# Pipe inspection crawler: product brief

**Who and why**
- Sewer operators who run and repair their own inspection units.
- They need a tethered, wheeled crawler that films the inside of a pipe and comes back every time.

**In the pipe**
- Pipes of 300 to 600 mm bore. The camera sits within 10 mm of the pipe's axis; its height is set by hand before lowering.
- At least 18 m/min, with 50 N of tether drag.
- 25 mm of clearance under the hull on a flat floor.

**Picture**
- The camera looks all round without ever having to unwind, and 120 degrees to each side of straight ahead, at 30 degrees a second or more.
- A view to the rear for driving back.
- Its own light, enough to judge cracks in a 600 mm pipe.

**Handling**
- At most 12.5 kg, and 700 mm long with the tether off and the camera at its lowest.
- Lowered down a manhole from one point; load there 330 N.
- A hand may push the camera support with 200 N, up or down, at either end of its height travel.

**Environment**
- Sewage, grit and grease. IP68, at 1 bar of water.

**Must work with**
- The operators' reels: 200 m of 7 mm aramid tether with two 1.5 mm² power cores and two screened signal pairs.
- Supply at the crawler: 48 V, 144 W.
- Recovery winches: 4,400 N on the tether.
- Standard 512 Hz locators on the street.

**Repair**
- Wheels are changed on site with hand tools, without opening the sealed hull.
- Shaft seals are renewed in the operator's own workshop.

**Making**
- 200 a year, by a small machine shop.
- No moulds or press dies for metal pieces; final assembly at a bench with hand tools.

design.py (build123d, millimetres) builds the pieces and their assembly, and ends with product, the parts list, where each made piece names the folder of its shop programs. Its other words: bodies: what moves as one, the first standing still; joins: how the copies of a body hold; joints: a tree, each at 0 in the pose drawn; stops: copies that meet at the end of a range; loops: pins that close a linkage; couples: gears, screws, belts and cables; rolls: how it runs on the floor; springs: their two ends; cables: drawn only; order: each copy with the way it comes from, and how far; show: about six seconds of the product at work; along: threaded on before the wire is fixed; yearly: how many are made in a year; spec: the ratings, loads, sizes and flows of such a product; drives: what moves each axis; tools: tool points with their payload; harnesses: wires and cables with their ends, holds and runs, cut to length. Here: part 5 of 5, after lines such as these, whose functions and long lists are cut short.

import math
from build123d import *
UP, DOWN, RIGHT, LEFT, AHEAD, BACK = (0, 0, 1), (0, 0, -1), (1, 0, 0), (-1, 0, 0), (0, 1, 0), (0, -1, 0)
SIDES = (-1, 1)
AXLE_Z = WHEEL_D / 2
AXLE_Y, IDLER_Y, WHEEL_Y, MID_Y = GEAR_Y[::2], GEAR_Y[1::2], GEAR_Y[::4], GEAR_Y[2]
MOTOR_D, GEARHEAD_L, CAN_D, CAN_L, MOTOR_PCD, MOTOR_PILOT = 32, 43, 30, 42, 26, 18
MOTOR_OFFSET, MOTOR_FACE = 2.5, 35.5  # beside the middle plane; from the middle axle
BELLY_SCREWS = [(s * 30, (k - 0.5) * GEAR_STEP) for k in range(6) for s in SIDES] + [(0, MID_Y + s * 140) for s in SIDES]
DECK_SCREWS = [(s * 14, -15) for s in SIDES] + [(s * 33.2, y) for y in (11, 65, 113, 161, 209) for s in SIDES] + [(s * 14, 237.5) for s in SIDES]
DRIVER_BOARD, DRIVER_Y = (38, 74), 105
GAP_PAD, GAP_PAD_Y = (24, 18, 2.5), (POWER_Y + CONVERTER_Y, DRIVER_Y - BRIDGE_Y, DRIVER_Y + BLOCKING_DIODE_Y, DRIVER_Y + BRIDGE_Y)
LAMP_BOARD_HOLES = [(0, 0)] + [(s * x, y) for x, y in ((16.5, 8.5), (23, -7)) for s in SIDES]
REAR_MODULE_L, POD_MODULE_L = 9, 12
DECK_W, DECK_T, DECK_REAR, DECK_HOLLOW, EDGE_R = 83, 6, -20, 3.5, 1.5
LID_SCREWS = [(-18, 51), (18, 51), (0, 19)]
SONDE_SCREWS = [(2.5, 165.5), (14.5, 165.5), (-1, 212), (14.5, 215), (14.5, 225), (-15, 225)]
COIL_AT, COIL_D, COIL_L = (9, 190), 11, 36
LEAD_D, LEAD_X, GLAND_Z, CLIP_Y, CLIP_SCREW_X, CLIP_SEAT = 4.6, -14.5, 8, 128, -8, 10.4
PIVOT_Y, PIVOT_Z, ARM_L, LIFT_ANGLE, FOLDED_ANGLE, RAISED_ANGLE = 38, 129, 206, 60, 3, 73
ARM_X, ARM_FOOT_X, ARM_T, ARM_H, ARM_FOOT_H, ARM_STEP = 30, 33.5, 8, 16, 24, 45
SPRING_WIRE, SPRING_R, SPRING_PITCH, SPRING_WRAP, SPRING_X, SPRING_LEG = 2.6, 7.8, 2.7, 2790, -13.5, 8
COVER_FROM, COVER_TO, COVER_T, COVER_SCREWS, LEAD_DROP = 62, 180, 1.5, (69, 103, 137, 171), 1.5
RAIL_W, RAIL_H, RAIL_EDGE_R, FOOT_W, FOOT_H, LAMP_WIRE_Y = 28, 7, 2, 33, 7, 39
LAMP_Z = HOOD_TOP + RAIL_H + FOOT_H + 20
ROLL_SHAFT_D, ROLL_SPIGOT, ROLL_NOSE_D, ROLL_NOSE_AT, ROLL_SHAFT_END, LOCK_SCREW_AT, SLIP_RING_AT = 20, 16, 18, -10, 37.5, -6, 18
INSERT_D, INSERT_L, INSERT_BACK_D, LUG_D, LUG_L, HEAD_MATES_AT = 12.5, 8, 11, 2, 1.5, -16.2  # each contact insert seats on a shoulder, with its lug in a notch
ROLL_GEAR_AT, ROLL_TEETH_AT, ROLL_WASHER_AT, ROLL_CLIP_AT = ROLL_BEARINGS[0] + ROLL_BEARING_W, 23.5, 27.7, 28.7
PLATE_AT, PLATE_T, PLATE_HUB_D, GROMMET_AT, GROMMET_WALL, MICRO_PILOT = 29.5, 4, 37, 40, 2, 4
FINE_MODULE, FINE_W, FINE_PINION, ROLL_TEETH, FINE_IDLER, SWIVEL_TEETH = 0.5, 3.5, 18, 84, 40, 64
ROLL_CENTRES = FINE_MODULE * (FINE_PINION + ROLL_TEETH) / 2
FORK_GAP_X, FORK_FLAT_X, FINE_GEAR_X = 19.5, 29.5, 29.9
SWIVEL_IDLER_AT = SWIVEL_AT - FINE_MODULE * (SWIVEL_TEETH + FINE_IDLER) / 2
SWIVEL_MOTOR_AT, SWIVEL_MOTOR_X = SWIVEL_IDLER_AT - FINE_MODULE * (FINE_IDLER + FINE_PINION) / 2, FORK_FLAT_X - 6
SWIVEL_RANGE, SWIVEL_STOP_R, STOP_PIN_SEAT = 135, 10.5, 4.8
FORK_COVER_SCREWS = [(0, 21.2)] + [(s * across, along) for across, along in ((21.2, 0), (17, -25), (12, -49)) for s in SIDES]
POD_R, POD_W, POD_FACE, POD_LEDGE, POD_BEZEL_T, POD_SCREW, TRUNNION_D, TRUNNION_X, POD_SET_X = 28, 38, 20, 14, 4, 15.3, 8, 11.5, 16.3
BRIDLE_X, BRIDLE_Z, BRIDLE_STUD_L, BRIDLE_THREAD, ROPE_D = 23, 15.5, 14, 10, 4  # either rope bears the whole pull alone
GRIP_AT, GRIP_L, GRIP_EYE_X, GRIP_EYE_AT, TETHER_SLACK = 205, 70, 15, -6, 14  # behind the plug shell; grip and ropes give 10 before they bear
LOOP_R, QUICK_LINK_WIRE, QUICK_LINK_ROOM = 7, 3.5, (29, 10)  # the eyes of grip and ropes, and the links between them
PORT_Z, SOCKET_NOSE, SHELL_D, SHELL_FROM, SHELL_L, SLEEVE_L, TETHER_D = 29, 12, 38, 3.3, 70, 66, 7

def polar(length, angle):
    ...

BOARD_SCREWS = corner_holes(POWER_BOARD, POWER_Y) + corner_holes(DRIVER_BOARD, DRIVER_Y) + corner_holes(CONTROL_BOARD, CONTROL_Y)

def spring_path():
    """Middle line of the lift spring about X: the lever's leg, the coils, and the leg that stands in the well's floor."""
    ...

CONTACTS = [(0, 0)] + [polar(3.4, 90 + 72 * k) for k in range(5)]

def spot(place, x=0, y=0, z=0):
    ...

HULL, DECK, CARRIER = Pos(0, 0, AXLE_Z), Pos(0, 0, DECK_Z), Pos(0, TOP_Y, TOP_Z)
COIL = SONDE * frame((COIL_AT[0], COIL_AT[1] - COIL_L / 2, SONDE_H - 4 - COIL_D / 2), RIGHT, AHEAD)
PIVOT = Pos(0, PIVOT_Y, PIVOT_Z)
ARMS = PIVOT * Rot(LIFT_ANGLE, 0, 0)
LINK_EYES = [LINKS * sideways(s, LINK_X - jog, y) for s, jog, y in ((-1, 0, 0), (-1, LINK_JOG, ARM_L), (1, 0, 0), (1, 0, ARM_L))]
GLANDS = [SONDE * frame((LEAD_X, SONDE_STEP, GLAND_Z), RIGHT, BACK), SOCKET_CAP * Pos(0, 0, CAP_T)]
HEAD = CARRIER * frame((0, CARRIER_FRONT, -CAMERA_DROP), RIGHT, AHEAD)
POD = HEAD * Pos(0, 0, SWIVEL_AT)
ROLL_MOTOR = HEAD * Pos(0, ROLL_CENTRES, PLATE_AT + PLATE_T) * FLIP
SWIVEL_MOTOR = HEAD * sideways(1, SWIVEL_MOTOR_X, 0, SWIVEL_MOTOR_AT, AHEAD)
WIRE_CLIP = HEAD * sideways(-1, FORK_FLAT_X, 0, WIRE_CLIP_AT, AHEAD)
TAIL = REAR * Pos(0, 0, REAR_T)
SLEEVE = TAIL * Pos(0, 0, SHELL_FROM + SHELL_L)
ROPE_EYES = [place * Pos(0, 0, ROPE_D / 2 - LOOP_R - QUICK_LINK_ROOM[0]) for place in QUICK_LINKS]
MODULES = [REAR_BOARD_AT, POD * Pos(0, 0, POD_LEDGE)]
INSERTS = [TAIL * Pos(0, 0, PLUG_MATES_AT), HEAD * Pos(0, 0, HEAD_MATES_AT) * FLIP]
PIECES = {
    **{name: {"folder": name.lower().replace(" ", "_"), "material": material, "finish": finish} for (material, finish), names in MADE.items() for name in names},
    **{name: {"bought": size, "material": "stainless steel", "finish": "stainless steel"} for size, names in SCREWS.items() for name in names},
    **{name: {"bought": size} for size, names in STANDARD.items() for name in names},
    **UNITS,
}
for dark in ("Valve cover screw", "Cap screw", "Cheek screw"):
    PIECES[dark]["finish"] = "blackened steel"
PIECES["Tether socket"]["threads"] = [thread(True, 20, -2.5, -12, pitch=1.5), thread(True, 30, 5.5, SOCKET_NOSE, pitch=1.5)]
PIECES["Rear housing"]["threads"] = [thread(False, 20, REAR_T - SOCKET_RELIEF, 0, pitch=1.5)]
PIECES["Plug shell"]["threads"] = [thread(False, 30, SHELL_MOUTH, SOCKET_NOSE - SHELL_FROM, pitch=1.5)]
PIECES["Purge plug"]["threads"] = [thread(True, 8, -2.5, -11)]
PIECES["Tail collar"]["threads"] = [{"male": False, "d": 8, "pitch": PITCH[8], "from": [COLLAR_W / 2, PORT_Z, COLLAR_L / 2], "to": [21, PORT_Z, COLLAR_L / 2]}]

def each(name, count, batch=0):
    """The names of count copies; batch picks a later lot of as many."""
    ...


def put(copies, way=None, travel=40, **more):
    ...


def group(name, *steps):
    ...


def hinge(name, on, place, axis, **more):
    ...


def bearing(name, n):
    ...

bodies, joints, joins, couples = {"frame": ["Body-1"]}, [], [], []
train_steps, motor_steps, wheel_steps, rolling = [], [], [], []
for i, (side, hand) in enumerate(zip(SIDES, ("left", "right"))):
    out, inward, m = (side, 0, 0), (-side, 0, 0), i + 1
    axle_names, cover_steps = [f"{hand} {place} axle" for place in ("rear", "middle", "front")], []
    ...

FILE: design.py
# ---- Lift, carrier and head
bodies |= {
    "lift": ["Left arm-1", "Right arm-1", "Lead cover-1", "Lift shaft-1", "Spring lever-1", "Lever pin-1", "Lever screw-1", *each("Lead cover screw", 4), *each("Arm disc", 2),
             *each("Disc screw", 4), *each("Shaft screw", 2), *each("Arm bush", 2)],
    "left link": ["Left link-1", *each("Link bush", 2)],
    "right link": ["Right link-1", *each("Link bush", 2, 1)],
    "carrier": ["Carrier-1", "Left cheek-1", "Right cheek-1", *each("Cheek screw", 4), *each("Arm screw", 2), "Link screw-2", "Link screw-4", "Link washer-2", "Link washer-4",
                "Socket cap-1", "Cap O-ring-1", *each("Cap screw", 2),
                "Gland-2", "Lamp rail-1", "Lamp tube-1", *each("Lamp O-ring", 2), "Lamp back-1", *each("Foot screw", 4), "Lamp housing-1", *each("Lamp screw", 4),
                "Lamp thermal pad-1", "Lamp board-1", *each("Lamp board screw", len(LAMP_BOARD_HOLES)),
                *each("Lamp lens", 4), "Lamp gasket-1", "Lamp window-1", "Lamp bezel-1", *each("Lamp bezel screw", 8), "Roll shaft-1", "Spigot O-ring-1", *each("Lock screw", 3), "Pin insert-2", "Socket insert-2",
                "Head shield-1", "Shield screw-1", *each("Roll bearing inner", 2), "Roll gear-1", "Roll clutch spring-1", "Roll clutch washer-1", "Roll key-1", "Roll circlip-1", "Slip ring stator-1"],
    "camera roll": ["Head barrel-1", "Roll seal-1", "Roll O-ring-1", *each("Roll bearing outer", 2), "Fill valve-2", "Valve cap-2", "Slip ring rotor-1", "Rotor grommet-1", "Motor plate-1", *each("Plate screw", 3),
                    *each("Head motor", 2), *each("Head motor screw", 4), "Head board-1", *each("Head board spacer", 4), *each("Head board screw", 4), "Fork-1", "Fork O-ring-1", *each("Fork screw", 3),
                    *each("Fork cover seal", 2), *each("Fork cover", 2), *each("Fork cover screw", 2 * len(FORK_COVER_SCREWS)), *each("Swivel bearing outer", 2), *each("Swivel seal", 2), "Swivel idler pin-1",
                    *each("Swivel boss", 2), *each("Swivel boss O-ring", 2), *each("Swivel O-ring", 2), "Swivel stop pin-1", "Wire clip-1"],
    "roll motor": ["Head motor shaft-1", "Head pinion-1"],
    "camera swivel": ["Pod-1", "Hollow trunnion-1", "Drive trunnion-1", "Swivel gear-1", "Swivel clutch spring-1", "Swivel circlip-1", *each("Swivel bearing inner", 2), *each("Pod screw", 2),
                      "Pod board-1", *each("Pod board screw", 2), "Pod camera-1", "Lens baffle-1",
                      *each("Module screw", 2, 1), *each("Trunnion O-ring", 2), "Pod O-ring-1", "Pod window-1", "Pod bezel-1", *each("Pod bezel screw", 4)],
    "swivel idler": ["Swivel idler-1"],
    "swivel motor": ["Head motor shaft-2", "Head pinion-2"],
}
FOLDED, RAISED = FOLDED_ANGLE - LIFT_ANGLE, RAISED_ANGLE - LIFT_ANGLE
joints += [
    hinge("lift", "frame", spot(PIVOT), RIGHT, range=[FOLDED, RAISED], holds_by=["Friction clamp-1", "Lift shaft-1"]),
    # these three follow the lift through the parallelogram, and end at its stops
    hinge("carrier", "lift", spot(CARRIER), RIGHT),
    hinge("left link", "frame", spot(LINK_EYES[0]), RIGHT),
    hinge("right link", "frame", spot(LINK_EYES[2]), RIGHT),
    hinge("camera roll", "carrier", spot(HEAD, z=ROLL_TEETH_AT), AHEAD),
    hinge("roll motor", "camera roll", spot(ROLL_MOTOR), AHEAD),
    hinge("camera swivel", "camera roll", spot(POD), RIGHT, range=[-SWIVEL_RANGE, SWIVEL_RANGE]),
    hinge("swivel idler", "camera roll", spot(HEAD, FINE_GEAR_X, 0, SWIVEL_IDLER_AT), RIGHT),
    hinge("swivel motor", "camera roll", spot(SWIVEL_MOTOR), RIGHT),
]
couples += [
    {"follows": "roll motor", "drive": "camera roll", "ratio": ROLL_TEETH / FINE_PINION, "between": ["Head pinion-1", "Roll gear-1"]},
    {"follows": "swivel idler", "drive": "camera swivel", "ratio": -SWIVEL_TEETH / FINE_IDLER, "between": ["Swivel idler-1", "Swivel gear-1"]},
    {"follows": "swivel motor", "drive": "swivel idler", "ratio": -FINE_IDLER / FINE_PINION, "between": ["Head pinion-2", "Swivel idler-1"]},
]
joins += [
    *([a, b, "press"] for a, b in [
        ("Shaft bush-1", "Deck-1"), ("Shaft bush-2", "Deck-1"), ("Swivel stop pin-1", "Fork-1"), ("Lever pin-1", "Spring lever-1"), ("Arm bush-1", "Left arm-1"), ("Arm bush-2", "Right arm-1"),
        ("Link bush-1", "Left link-1"), ("Link bush-2", "Left link-1"), ("Link bush-3", "Right link-1"), ("Link bush-4", "Right link-1"), ("Roll seal-1", "Head barrel-1"), ("Swivel idler pin-1", "Fork-1"),
        ("Swivel bearing inner-1", "Hollow trunnion-1"), ("Swivel bearing inner-2", "Drive trunnion-1"), ("Roll bearing outer-1", "Head barrel-1"), ("Roll bearing outer-2", "Motor plate-1"),
        ("Plug key pin-1", "Tether anchor-1"), *((pin, "Tail collar-1") for pin in each("Tail dowel", 4)), *((insert, "Sonde housing-1") for insert in each("Sonde insert", len(SONDE_SCREWS)))]),
    *([f"{a}-{n}", b, "press"] for a, b in [("Roll bearing inner", "Roll shaft-1"), ("Swivel boss", "Fork-1")] for n in (1, 2)),
    *([f"{a}-{n}", f"Swivel boss-{n}", "press"] for a in ("Swivel bearing outer", "Swivel seal") for n in (1, 2)),
    *([f"Head pinion-{n}", f"Head motor shaft-{n}", "glue"] for n in (1, 2)),  # the flat carries the torque
    *([a, b, "glue"] for a, b in [
        ("Status window-1", "Deck-1"), ("Wire clip-1", "Fork-1"), ("Sonde potting-1", "Sonde housing-1"), ("Sonde potting-1", "Sonde coil-1"), ("Slip ring stator-1", "Roll shaft-1"), ("Pin insert-1", "Tether socket-1"), ("Socket insert-1", "Tether anchor-1"),
        ("Tether potting-1", "Tether anchor-1"), ("Gland-1", "Sonde housing-1"), *((pad, "Body-1") for pad in each("Gap pad", len(GAP_PAD_Y))), *((lens, "Rear board-1") for lens in each("Rear lens", 2)),
        ("Pin insert-2", "Roll shaft-1"), ("Socket insert-2", "Carrier-1"), *((lens, "Lamp board-1") for lens in each("Lamp lens", 4)), *((glass, "Rear bezel-1") for glass in each("Rear window", 3))]),
    *([seam, "Strap-1", "sew"] for seam in each("Strap stitching", 2)),
    ["Tether sleeve-1", "Plug shell-1", "snap"],
    ["Sleeve ferrule-1", "Tether sleeve-1", "crimp"],
    *([f"Quick link-{n}", eye, "linked"] for n in (1, 2) for eye in ("Cable grip-1", f"Rope eye-{n}")),
]

ARM_BACK = (0, *polar(1, LIFT_ANGLE + 90))
order = [
    put("Body-1"), *train_steps, *motor_steps,
    put(each("Gap pad", len(GAP_PAD_Y)), UP), put(["Power board-1", "Driver board-1", "Control board-1"], UP), put(each("Board screw", len(BOARD_SCREWS)), UP),
    put("Fill valve-1", UP), put("Valve cap-1", UP), put("Valve cover-1", UP), put("Valve cover screw-1", UP),
    # tail
    group("collar", put("Tail collar-1"), put([*each("Tail dowel", 2), "Collar seal-1"], AHEAD), put(each("Tail dowel", 2, 1), BACK)),
    put("@collar", BACK), put(each("Collar screw", 4), BACK, 50), put("Purge O-ring-1", RIGHT), put("Purge plug-1", RIGHT, 50),
    group("rear camera", put("Rear board-1"), put("Camera module-1", AHEAD), put(each("Module screw", 2), BACK)),
    group("rear housing", put("Rear housing-1"), put("Socket O-ring-1", BACK), put("Tether socket-1", BACK), put("Pin insert-1", BACK), put("@rear camera", AHEAD), put(each("Rear board screw", 2), AHEAD),
          put(each("Rear lens", 2), BACK)),
    put("Housing seal-1", BACK), put("@rear housing", BACK), put(each("Housing screw", 2), BACK), put("Bezel seal-1", BACK),
    group("rear bezel", put("Rear bezel-1"), put(each("Rear window", 3), BACK)), put("@rear bezel", BACK), put(each("Bezel screw", 4), BACK),
    put("Belly seal-1", DOWN), put("Belly cover-1", DOWN), put(each("Belly screw", len(BELLY_SCREWS)), DOWN),
    # deck
    group("sonde", put("Sonde housing-1"), put(each("Sonde insert", len(SONDE_SCREWS)), DOWN), put("Sonde coil-1", DOWN), put("Sonde potting-1", in_place="poured"), put("Gland-1", BACK, 60)),
    group("deck", put("Deck-1"), put("Status window-1", UP), put("Shaft bush-1", LEFT), put("Shaft bush-2", RIGHT), put("Sonde seal-1", UP), put("@sonde", UP),
          put(each("Sonde screw", len(SONDE_SCREWS)), DOWN)),
    put("Deck seal-1", UP), put("@deck", UP), put(each("Deck screw", len(DECK_SCREWS)), UP, 50),
    # lift
    group("clamp", put("Friction clamp-1"), put("Clamp washer-1", DOWN), put("Clamp washer-2", DOWN), put("Clamp nut-1", DOWN), put("Clamp screw-1", UP)),
    group("lever", put("Spring lever-1"), put("Lever pin-1", RIGHT)), group("spring", put("Lift spring-1"), put("Spring mandrel-1", LEFT)),
    put("@lever", UP), put("@spring", UP), put("@clamp", UP), put("Lift shaft-1", RIGHT, 110),
    put("Lever screw-1", UP), put("Well lid-1", UP), put(each("Lid screw", len(LID_SCREWS)), UP),
    *(step for i, (hand, out, inward) in enumerate((("Left", LEFT, RIGHT), ("Right", RIGHT, LEFT))) for step in (
        group(f"{hand} arm", put(f"{hand} arm-1"), put(f"Arm bush-{i + 1}", inward), put(f"Arm disc-{i + 1}", out), put(each("Disc screw", 2, i), out)), put(f"@{hand} arm", out, 50),
        put(f"Shaft screw-{i + 1}", out, 50), group(f"{hand} link", put(f"{hand} link-1"), put(each("Link bush", 2, i), inward)))),
    group("lamp", put("Lamp housing-1"), put("Lamp thermal pad-1", AHEAD), put("Lamp board-1", AHEAD), put(each("Lamp board screw", len(LAMP_BOARD_HOLES)), AHEAD), put(each("Lamp lens", 4), AHEAD)),
    put("Carrier-1", UP, 90), put("Arm screw-1", LEFT, 50), put("Arm screw-2", RIGHT, 50),
    put("@Left link", LEFT, 60), put(each("Link washer", 2), LEFT, 60), put(each("Link screw", 2), LEFT, 60),
    put("@Right link", RIGHT, 60), put(each("Link washer", 2, 1), RIGHT, 60), put(each("Link screw", 2, 1), RIGHT, 60),
    put("Left cheek-1", LEFT), put(each("Cheek screw", 2), LEFT, 50), put("Right cheek-1", RIGHT), put(each("Cheek screw", 2, 1), RIGHT, 50),
    group("camera socket", put("Socket insert-2")), put("@camera socket", AHEAD, 60),  # soldered in front of the carrier; the lead then slides back through its slack gland
    put("Lamp O-ring-1", UP), put("Lamp tube-1", UP), put("Lamp rail-1", UP), put("Lamp back-1", UP), put(each("Foot screw", 4), UP, 70), put("Lamp O-ring-2", UP, 50), put("@lamp", UP, 50),
    put(each("Lamp screw", 4), BACK), put("Lamp gasket-1", AHEAD), put("Lamp window-1", AHEAD), put("Lamp bezel-1", AHEAD), put(each("Lamp bezel screw", 8), AHEAD),
    group("cap", put("Socket cap-1"), put("Gland-2", BACK)), put("Cap O-ring-1", BACK, 60), put("@cap", BACK, 60), put(each("Cap screw", 2), BACK, 60),
    put("Lead cover-1", ARM_BACK), put(each("Lead cover screw", 4), ARM_BACK), put("Lead clip-1", UP), put("Clip screw-1", UP),
    group("strap", put("Strap bar-1"), put("Strap-1", in_place="wound"), put("Strap knob-1", RIGHT), put(each("Strap stitching", 2), in_place="threaded")),
    put("@strap", path=[[0, 0, 20], [0, -150, 0]]), put(each("Strap screw", 2), UP),
    # camera head
    group("pod camera", put("Pod board-1"), put("Pod camera-1", BACK), put(each("Module screw", 2, 1), AHEAD), put("Lens baffle-1", AHEAD)),
    group("left trunnion", put("Hollow trunnion-1"), put("Trunnion O-ring-1", RIGHT)),
    group("right trunnion", put("Drive trunnion-1"), put("Swivel gear-1", RIGHT), put("Swivel clutch spring-1", RIGHT), put("Swivel circlip-1", RIGHT), put("Trunnion O-ring-2", LEFT)),
    *(group(f"swivel boss {n}", put(f"Swivel boss-{n}"), put([f"Swivel O-ring-{n}", f"Swivel boss O-ring-{n}"], inward), put(f"Swivel seal-{n}", inward)) for n, inward in ((1, RIGHT), (2, LEFT))),
    group("fork", put("Fork-1"), put(["Head motor-2", "Head motor shaft-2"], path=[[-10.3, 0, 0], [0, -50, 0]]), put(each("Head motor screw", 2, 1), RIGHT), put(["Head pinion-2", "Swivel idler pin-1", "Swivel stop pin-1"], RIGHT),
          put("@swivel boss 1", LEFT), put(bearing("Swivel bearing", 1), LEFT), put("@swivel boss 2", RIGHT), put(bearing("Swivel bearing", 2), RIGHT), put("Pod-1", AHEAD, 70),
          put("@left trunnion", LEFT), put("Wire clip-1", LEFT), put("@right trunnion", RIGHT), put(each("Pod screw", 2), UP), put("Swivel idler-1", RIGHT), put("@pod camera", AHEAD), put(each("Pod board screw", 2), AHEAD),
          put("Pod O-ring-1", AHEAD), put("Pod window-1", AHEAD), put("Pod bezel-1", AHEAD), put(each("Pod bezel screw", 4), AHEAD), put("Fork O-ring-1", BACK), put("Fill valve-2", UP), put("Valve cap-2", UP),
          *(step for i, out in enumerate((LEFT, RIGHT)) for step in (put(f"Fork cover seal-{i + 1}", out), put(f"Fork cover-{i + 1}", out), put(each("Fork cover screw", len(FORK_COVER_SCREWS), i), out)))),
    group("roll drive", put("Motor plate-1"), put("Rotor grommet-1", AHEAD), put(["Head motor-1", "Head motor shaft-1"], AHEAD), put(bearing("Roll bearing", 2), BACK),
          put(each("Head motor screw", 2), BACK), put("Head pinion-1", BACK), put(each("Head board spacer", 4), AHEAD), put("Head board-1", AHEAD), put(each("Head board screw", 4), AHEAD)),
    group("barrel", put("Head barrel-1"), put("Roll O-ring-1", BACK), put("Roll seal-1", BACK), put(bearing("Roll bearing", 1), AHEAD, 50)),
    group("head", put("Roll shaft-1"), put(["Slip ring stator-1", "Slip ring rotor-1"], AHEAD), put("Pin insert-2", BACK), put("Spigot O-ring-1", BACK), put("Roll key-1", DOWN), put("@barrel", AHEAD),
          put("Roll gear-1", AHEAD), put("Roll clutch spring-1", AHEAD), put("Roll clutch washer-1", AHEAD), put("Roll circlip-1", AHEAD), put("@roll drive", AHEAD), put(each("Plate screw", 3), AHEAD),
          put("@fork", AHEAD, 50), put("Fork screw-1", LEFT), put("Fork screw-2", RIGHT), put("Fork screw-3", UP)),
    put("Head shield-1", AHEAD), put("Shield screw-1", BACK), put("@head", AHEAD, 60), put("Lock screw-1", LEFT, 60), put("Lock screw-2", RIGHT, 60), put("Lock screw-3", UP, 90),
    *wheel_steps,
    # tether plug: its pieces are threaded on the tether, the cores are soldered to the bare insert, and only then is the anchor slid over it and potted
    group("anchor", put("Socket insert-1"), put("Tether anchor-1", BACK), put("Tether potting-1", in_place="poured"), put(["Plug key pin-1", "Anchor O-ring-1"], AHEAD)),
    put("@anchor", BACK), put("Plug shell-1", BACK, 50), put("Tether sleeve-1", BACK), put(each("Bridle stud", 2), BACK), put("Sleeve ferrule-1", BACK),
    # the eyes go in through the links' open gates
    group("bridle", put(each("Quick link", 2)), put("Cable grip-1", along="Quick link-1"), put(each("Rope eye", 2), in_place="threaded")), put("@bridle", BACK),
]


# ======== Wiring; the nets of each plug in the order of its pins

INLET = ["GND", "+48V"]
DRIVE_SUPPLY = ["+24V", "+24V", "GND", "GND"]
CONTROL_SUPPLY = ["+24V_CONTROL", "GND", "+12V", "GND"]
DRIVE_BUS = ["CANH", "CANL", "GND"]
TETHER_SIGNALS = ["CANH", "CANL", "VIDEO_P", "VIDEO_N"]  # two balanced pairs; neither shares the power's return
TAIL_PAIRS = TETHER_SIGNALS + ["GND"]  # their screens are grounded at the control board only
PHASES, HALLS = ["U", "V", "W"], ["+3V3", "GND", "HALL_A", "HALL_B", "HALL_C"]
# each video signal returns on the screen of its coax, which meets the ground only in its camera
REAR_CAMERA = ["+12V", "GND", "REAR_VIDEO", "REAR_SCREEN", "+12V", "REAR_LED"]
POD_CAMERA = ["+12V", "GND", "POD_SERIAL", "HEAD_VIDEO", "HEAD_SCREEN", "+12V", "POD_LED"]
HEAD_BUS = ["CANH", "CANL", "+24V_HEAD", "GND", "HEAD_VIDEO", "HEAD_SCREEN"]
LAMP_FEED = ["+24V_LAMP", "GND", "LAMP_DIM"]
LIFT_LEAD = HEAD_BUS + LAMP_FEED
SONDE_LEADS = ["+24V_SONDE", "SONDE"]
ENCODER_MOTOR = ["M1", "M2", "+3V3", "GND", "A", "B"]


def handed(name, nets):
    """The nets of one of two like channels."""
    return [net if net[0] == "+" or net == "GND" else f"{name}_{net}" for net in nets]


COLOURS = {"+48V": "brown", "+24V": "red", "+12V": "orange", "+3V3": "violet", "GND": "black", "CANH": "yellow", "CANL": "green"}


def colour(net, pin):
    return COLOURS.get(net.split("_")[0], ("white", "blue", "grey")[pin % 3])


def wires(nets, a, b, size, amps, first_a=1, first_b=1):
    """One wire for each net, from pin to pin in turn."""
    return [[net, f"{a}.{first_a + k}", f"{b}.{first_b + k}", f"AWG{size} PTFE {colour(net, k)}", amps] for k, net in enumerate(nets)]


def cable(kind, d, nets, a, b, amps, first_a=1, first_b=1):
    """One core for each net, from pin to pin in turn."""
    return {"kind": kind, "d": d, "from": a, "to": b, "cores": [[net, str(first_a + k), str(first_b + k), colour(net, k), amps] for k, net in enumerate(nets)]}


def twisted(*way):
    return {"via": list(way), "cover": "twisted"}


def plug(board, ref):
    return {"board": f"{board} board-1", "ref": ref}


def leads(copy, place, out, by="lead"):
    return {"on": copy, "by": by, "at": place, "out": out, "row": RIGHT if out[0] == 0 else UP, "pitch": 1}


def solder_cups(copy, place, z, out):
    return {"on": copy, "by": "solder", "at": spot(place, z=z), "out": out, "pins": {str(k + 1): spot(place, x, y, z) for k, (x, y) in enumerate(CONTACTS)}}


def dab(copy, place, along=AHEAD):
    """A dab of silicone that holds a bundle to a wall."""
    return {"by": "glue", "on": copy, "at": place, "along": along}


def lane(side):
    """Holds along the foot of the board room's wall."""
    return {name: dab("Body-1", [side * LANE_X, y, LOW_LANE]) for name, y in (("rear", 20), ("middle", 80), ("front", 140))}


def link_lead(name, a, b, nets, size, amps, *way):
    return {"name": name, "after": "Board screw-1", "ends": {"a": a, "b": b}, "runs": [["a", *way, "b"]], "wires": wires(nets, "a", "b", size, amps)}


def motor_lead(hand, n, sockets, lengths):
    """From the motor's back, up through the ceiling and along the left lane to the driver."""
    s, y = SIDES[n - 1], lambda far: MID_Y + SIDES[n - 1] * far
    back, opening = MOTOR_FACE + GEARHEAD_L + CAN_L, (95, 123)[n - 1]
    return {"name": f"{hand} motor", "after": "Board screw-1",
            "ends": {"motor": leads(f"Drive motor-{n}", [-6, y(back), AXLE_Z + 5], (0, s, 0)), "phases": plug("Driver", sockets[0]), "halls": plug("Driver", sockets[1])},
            "holds": {"wall": dab("Body-1", [-LANE_X, y(opening - 24), HIGH_LANE]), "fork": dab("Body-1", [-LANE_X, DRIVER_Y + s * 42, HIGH_LANE])},
            "runs": [twisted("motor", lengths[0], [-7, y(back + 8), 80], [-9, y(back + 3), 87.5], [-10, y(opening), 92.5], [-20, y(opening - 9), HIGH_LANE], "wall", lengths[1], "fork", lengths[2], "phases"),
                     ["fork", lengths[3], [-21, DRIVER_Y + s * 22, 103], "halls"]],
            "wires": wires(handed(hand[0], PHASES), "motor", "phases", 24, 1.9) + wires(handed(hand[0], HALLS), "motor", "halls", 28, 0.02, 4)}


LANE_X, LOW_LANE, HIGH_LANE, OVER_BOARDS = 23.2, 93, 100, 104.5
ALONG_ARM, TETHER_CORES = (0, *polar(1, LIFT_ANGLE)), ["+48V", "GND"] + TETHER_SIGNALS
ANCHOR = TAIL * Pos(0, 0, SOCKET_NOSE)

# Rails: 48 V 3 A at the socket. The surface unit makes up the tether's drop: 200 m of 2 x 1.5 mm2 are a loop of 5.3 ohm, so its 64 V at most leave 48 V at the rated 144 W,
#   and could pass 193 W. The inlet's plug bears 5 A; those of the motors bear 3 A a pin and carry 2.4 A at most.
#   When the load falls, those 64 V arrive: the clamp stands them off, and the converter works from 30 to 75 V.
#   The power board makes 24 V 6 A (4.8 A for the motors at their limit, 0.8 A for the rest) and 12 V (rear camera). The head makes its own 12 V, each controller its 3.3 V.
#   The motors' rail lies behind a diode on the driver board, with a 48 V clamp: what they give back when braked or towed reaches nothing else.
# Fuses: 5 A slow at the inlet; 1 A slow for the control board and 0.5 A for the 12 V, on the power board; head 0.5 A, lamp 0.5 A and sonde 0.25 A, all fast, on the control board.
# Stop button: on the surface unit, where it cuts the 48 V; the bridges are off unless their controller holds them on. There are no brakes or fans.
# Drive motors, 2.4 A peak, and Hall sensors: driver board J3 to J6, by "Left motor" and "Right motor".
# Head motors, limited to 0.25 A, and encoders: head board J2 and J3, by "Roll motor" and "Swivel motor"; fed by "Lift lead", "Roll stator" and "Roll rotor".
# Lamp: 0.67 A constant current, dimmed by the control board, by "Lift lead". Cameras and their LEDs: "Pod" and "Rear camera". Sonde coil: control board J6, by "Sonde".
# Video: twisted with its own return inside the head, on 75 ohm coax down the lift and from the rear camera, and on to the tether as a screened pair, as is the CAN bus.
# CAN: a 24 V TVS pair stands at each of its sockets: control board J2, J3 and J5, driver board J2 and head board J1.
# Tilt, pressure and temperature sensors: on the control board for the hull, and on the head board, where gravity gives the camera's roll its datum.
harnesses = [
    link_lead("Drive supply", plug("Power", "J2"), plug("Driver", "J1"), DRIVE_SUPPLY, 24, 1.9, 53, [9, 75, OVER_BOARDS]),
    link_lead("Control supply", plug("Power", "J3"), plug("Control", "J1"), CONTROL_SUPPLY, 26, 0.7, 110, [-3, 80, OVER_BOARDS - 2], [-1, 128, OVER_BOARDS - 2]),
    link_lead("Drive bus", plug("Control", "J2"), plug("Driver", "J2"), DRIVE_BUS, 28, 0.05, 40, [14, 136, OVER_BOARDS]),
    motor_lead("Left", 1, ("J3", "J4"), (83, 43, 27, 37)),
    motor_lead("Right", 2, ("J5", "J6"), (60, 48, 27, 37)),
    {"name": "Tail", "after": "@rear housing",
     "ends": {"socket": solder_cups("Pin insert-1", INSERTS[0], -INSERT_L, AHEAD) | {"after": "Pin insert-1"}, "power": plug("Power", "J1"), "control": plug("Control", "J3"),
              "jacket end": {"by": "strip", "at": [-LANE_X, 148, LOW_LANE], "along": AHEAD}},
     "holds": {"fork": {"at": [0, -27, 87], "along": (0, *polar(1, 30))}, **lane(-1)},
     "runs": [["socket", 102, [0, -84, 52], [-1, -78, 65], [-2, -66, 79], [-2, -40, 81], "fork", 34, "power"],
              ["fork", 58, [-6, -12, 93], [-12, -3, 93.5], [-20, 5, 93.5], "rear", 60, "middle", 60, "front", 8, "jacket end"], ["jacket end", 28, [-20, 155, 97], [-19, 160, OVER_BOARDS], "control"]],
     "wires": [*wires(INLET[:1], "socket", "power", 20, 3, 2), *wires(INLET[1:], "socket", "power", 20, 3, 1, 2), *wires(TAIL_PAIRS, "jacket end", "control", 28, 0.05)],
     "cables": [cable("2x2x0.08 screened twisted pairs, each in foil, with a drain wire", 2.8, TETHER_SIGNALS, "socket", "jacket end", 0.05, 3)]},
    {"name": "Rear camera", "after": "@rear housing",
     "ends": {"control": plug("Control", "J4"), "camera": leads("Camera module-1", spot(MODULES[0], z=-REAR_MODULE_L), AHEAD, "JST SH 4") | {"after": "Rear board screw-1"},
              "leds": plug("Rear", "J1") | {"after": "Rear board screw-1"}},
     "holds": {"fork": {"at": [3, -64, 81], "along": AHEAD}, **lane(1)},
     "runs": [["camera", 22, "fork", 115, [3, -40, 82], [8, -20, 89], [10, -3, 92.5], [20, 3, 93.5], "rear", 60, "middle", 60, "front", 34, [21, 155, 97], [19, 160, OVER_BOARDS], "control"], ["leds", 30, "fork"]],
     "wires": wires(REAR_CAMERA[:2], "control", "camera", 28, 0.1) + wires(REAR_CAMERA[4:], "control", "leds", 28, 0.1, 5),
     "cables": [cable("75 ohm micro coax", 0.8, REAR_CAMERA[2:4], "control", "camera", 0.02, 3, 3)]},
    {"name": "Sonde", "after": "@deck",
     "ends": {"coil": leads("Sonde coil-1", spot(COIL, z=COIL_L), AHEAD), "control": plug("Control", "J6") | {"after": "Deck seal-1"}},
     "runs": [["coil", 90, [2, 219, 116], [0, 222, 108], [2, 222, 82], [10, 221, 80], [9, 218, 94], "control"]], "wires": wires(SONDE_LEADS, "coil", "control", 28, 0.1)},
    {"name": "Lift lead", "after": "@cap",
     "ends": {"control": plug("Control", "J5") | {"after": "Deck seal-1"}, "lower": {"by": "strip", "at": spot(GLANDS[0], z=-7), "along": AHEAD},
              "upper": {"by": "strip", "at": spot(GLANDS[1], z=-7), "along": AHEAD, "body": "carrier"},
              "socket": solder_cups("Socket insert-2", INSERTS[1], INSERT_L, BACK) | {"after": "Socket insert-2"}, "lamp": plug("Lamp", "J1") | {"fitted_in_place": True, "after": "Lamp screw-1"}},
     "holds": {"deck gland": {"by": "Gland-1", "at": spot(GLANDS[0], z=4), "along": BACK}, "clip": {"by": "Lead clip-1", "at": spot(DECK, LEAD_X, CLIP_Y, (DECK_T + CLIP_SEAT) / 2), "along": BACK},
               **{name: {"by": "Lead cover-1", "at": spot(ARMS, -ARM_X, y, -LEAD_DROP), "along": ALONG_ARM} for name, y in (("arm foot", COVER_FROM + 5), ("arm top", COVER_TO - 5))},
               "top gland": {"by": "Gland-2", "at": spot(GLANDS[1], z=4), "along": AHEAD}},
     "runs": [["control", 85, [2, 215, 99], [18, 213, 101], [20, 224, 100], [4, 225, 100], [-5, 223, 110], [-10, 223, 117], "lower"],
              ["lower", 11, "deck gland", 77, "clip", 140, [-8, 95, 113], [-5, 74, 115], [-14, 60, 130], [-26, 59, 155], "arm foot", COVER_TO - COVER_FROM - 10,
               "arm top", 73, [-22, 131, 299], [-9, 132, 301], [0, 143, 291], "top gland", 11, "upper"],
              ["upper", 11, "socket"], ["upper", 75, spot(CARRIER, 0, LAMP_WIRE_Y, -10), spot(CARRIER, 0, LAMP_WIRE_Y, LAMP_Z - 14), "lamp"]],
     "wires": [*wires(LIFT_LEAD, "control", "lower", 26, 0.4), *wires(HEAD_BUS, "upper", "socket", 26, 0.4), *wires(LAMP_FEED, "upper", "lamp", 26, 0.4, 7)],
     "cables": [cable("7x0.14 + 75 ohm micro coax, yellow PUR robot cable, CAN cores twisted", LEAD_D, LIFT_LEAD, "lower", "upper", 0.4)]},
    {"name": "Roll stator", "after": "Pin insert-2",
     "ends": {"plug": solder_cups("Pin insert-2", INSERTS[1], -INSERT_L, AHEAD), "ring": leads("Slip ring stator-1", spot(HEAD, z=ROLL_SHAFT_END - 19), BACK)},
     "runs": [twisted("plug", 40, "ring")], "wires": wires(HEAD_BUS, "plug", "ring", 28, 0.4)},
    {"name": "Roll rotor", "after": "Plate screw-1",
     "ends": {"ring": leads("Slip ring rotor-1", spot(HEAD, z=ROLL_SHAFT_END + 5.5), AHEAD) | {"pitch": 0.8}, "board": plug("Head", "J1") | {"fitted_in_place": True}},
     "runs": [twisted("ring", 38, spot(HEAD, 0, -1, 53), spot(HEAD, 0, -8, 60), "board")], "wires": wires(HEAD_BUS, "ring", "board", 28, 0.4)},
    {"name": "Roll motor", "after": "Head board screw-1",
     "ends": {"motor": leads("Head motor-1", spot(HEAD, 0, ROLL_CENTRES - 5, PLATE_AT + PLATE_T + 26.5), UP), "board": plug("Head", "J2") | {"keyed": "a red sleeve"}},
     "runs": [["motor", 22, spot(HEAD, 0, 13, 59), "board"]], "wires": wires(handed("ROLL", ENCODER_MOTOR), "motor", "board", 30, 0.2)},
    {"name": "Swivel motor", "after": "Head motor screw-3",
     "ends": {"motor": leads("Head motor-2", spot(HEAD, SWIVEL_MOTOR_X - 26.5, -6, SWIVEL_MOTOR_AT), UP), "board": plug("Head", "J3") | {"keyed": "a blue sleeve"}},
     "runs": [["motor", 76, spot(HEAD, -3, -15, 73), spot(HEAD, 12, -14, 68), spot(HEAD, 15, -4, 61), "board"]], "wires": wires(handed("SWIVEL", ENCODER_MOTOR), "motor", "board", 30, 0.2)},
    {"name": "Pod", "after": "@pod camera",
     "ends": {"board": plug("Head", "J4") | {"fitted_in_place": True, "keyed": "a yellow sleeve"}, "camera": leads("Pod camera-1", spot(MODULES[1], z=-POD_MODULE_L), BACK, "JST SH 5") | {"after": "Module screw-3"},
              "leds": plug("Pod", "J1") | {"out": BACK, "after": "Module screw-3"}},
     "holds": {"cheek": {"by": "Wire clip-1", "at": spot(WIRE_CLIP, z=1.8), "along": AHEAD}, "fork": {"at": spot(POD, 0.6 - TRUNNION_X), "along": RIGHT}},
     "runs": [twisted("board", 94, spot(HEAD, -17, 4, 64), spot(HEAD, -26, 0, SWIVEL_MOTOR_AT), "cheek", 54, spot(POD, -32, 0, -5), spot(POD, -26.5), "fork", 35, spot(POD, -5, 0, -6), "camera"),
              ["fork", 25, "leds"]],
     "wires": wires(POD_CAMERA[:5], "board", "camera", 32, 0.1) + wires(POD_CAMERA[5:], "board", "leds", 32, 0.1, 6)},

    {"name": "Tether", "after": "Socket insert-1",
     "ends": {"plug": solder_cups("Socket insert-1", INSERTS[0], INSERT_L, BACK), "reel": {"by": "open", "at": spot(SLEEVE, z=GRIP_AT + GRIP_L + 24.7), "out": AHEAD}},
     "holds": {"anchor": {"by": "Tether potting-1", "at": spot(ANCHOR, z=22), "along": BACK}, "sleeve": {"by": "Tether sleeve-1", "at": spot(SLEEVE, z=SLEEVE_L + 4.7), "along": BACK},
               **{name: {"by": "Cable grip-1", "at": spot(SLEEVE, z=GRIP_AT + z), "along": BACK} for name, z in (("grip mouth", 4.7), ("grip tail", GRIP_L - 5.3))}},
     "runs": [["plug", 22, "anchor", 110, "sleeve", GRIP_AT - SLEEVE_L + TETHER_SLACK, spot(SLEEVE, 0, -28, (SLEEVE_L + GRIP_AT) / 2), "grip mouth", GRIP_L - 10, "grip tail", 30, "reel"]],
     "cables": [{"kind": "2x1.5 + 4x0.14 PUR cable with aramid, the thin cores as two screened twisted pairs", "d": TETHER_D, "from": "plug", "to": "reel",
                 "cores": [[net, str(k + 1), str(k + 1), colour(net, k) + " 1.5 mm2" * (k < 2), 3 if k < 2 else 0.05] for k, net in enumerate(TETHER_CORES)]}]},
]
product = {
    "name": "Tethered pipe inspection crawler",
    "yearly": 200,
    "pieces": PIECES,
    "bodies": bodies,
    "joins": joins,
    "joints": joints,
    "couples": couples,
    "loops": [{"between": [name, "carrier"], "at": spot(eye), "axis": RIGHT} for name, eye in (("left link", LINK_EYES[1]), ("right link", LINK_EYES[3]))],
    # the left arm and link meet their stops together with the right ones
    "stops": [{"joint": "lift", "at": RAISED, "between": ["Right arm-1", "Deck-1"]}, {"joint": "lift", "at": FOLDED, "between": ["Right link-1", "Deck-1"]},
              *({"joint": "camera swivel", "at": s * SWIVEL_RANGE, "between": ["Drive trunnion-1", "Swivel stop pin-1"]} for s in SIDES)],
    "springs": [{"copy": "Lift spring-1", "from": ["frame", spot(PIVOT * Pos(SPRING_X, 0, 0), *(spring_path()[-1] @ 1))], "to": ["lift", spot(PIVOT * Pos(SPRING_X, 0, 0), *(spring_path()[0] @ 0))]}],
    "rolls": {"along": AHEAD, "wheels": rolling},
    "drives": [
        # 2.7 N m at 100 rpm through the 2:1 bevel pair on the middle axle, and on through the spur gears: 50 rpm, which is 21 m a minute
        *({"joint": f"{hand} rear axle", "by": [f"Drive motor-{n}", f"Drive motor shaft-{n}"], "rated": 4.8, "peak": 6, "speed": 300} for n, hand in ((1, "left"), (2, "right"))),
        # 0.06 N m at 30 rpm through 84:18 and 64:18; the current limit sets the peaks, under what the clutches hold; the seals take about 0.13 and 0.04 N m
        {"joint": "camera roll", "by": ["Head motor-1", "Head motor shaft-1"], "rated": 0.26, "peak": 0.34, "speed": 38},
        {"joint": "camera swivel", "by": ["Head motor-2", "Head motor shaft-2"], "rated": 0.19, "peak": 0.25, "speed": 40},
    ],
    "tools": [{"on": "Pod window-1", "at": spot(POD, z=POD_FACE + 2), "payload_kg": 0}],
    "harnesses": harnesses,
    # the two wire ropes of the towing bridle take the tether's pull from the cable grip to the rear housing, past the plug and the tether's slack
    "cables": [{"d": ROPE_D, "finish": "stainless steel", "through": [["frame", spot(TAIL, s * BRIDLE_X, BRIDLE_Z, BRIDLE_STUD_L), BACK], ["frame", spot(SLEEVE, s * 14, 0, 0), (-s * 0.1, -1, -0.1)],
                                                                 ["frame", spot(eye, z=-LOOP_R - 15), BACK]]} for s, eye in zip(SIDES, ROPE_EYES)],
    "order": order,
    "show": [
        {"light": True, "seconds": 0.3},
        {"move": {"roll": 300}, "seconds": 1.5},
        {"move": {"lift": RAISED, "camera swivel": 90}, "seconds": 0.8},
        {"move": {"camera roll": 360}, "seconds": 1.8},
        {"move": {"camera swivel": 0, "lift": FOLDED}, "seconds": 1.2},
        {"move": {"roll": 0}, "seconds": 1.2},
        {"move": {"lift": 0}, "seconds": 1},
    ],
    "spec": {"grams": 10000, "volts": 48, "watts": 144, "ip": 68,
             "loads": [{"on": "Tether anchor-1", "newtons": 4400, "way": BACK}, *({"on": stud, "newtons": 4400, "way": BACK} for stud in each("Bridle stud", 2)),
                       *({"on": "Strap bar-1", "newtons": 330, "way": way} for way in (UP, BACK)), {"joint": "lift", "newtons": 200}, {"in": "Body-1", "bar": 1}]},
}
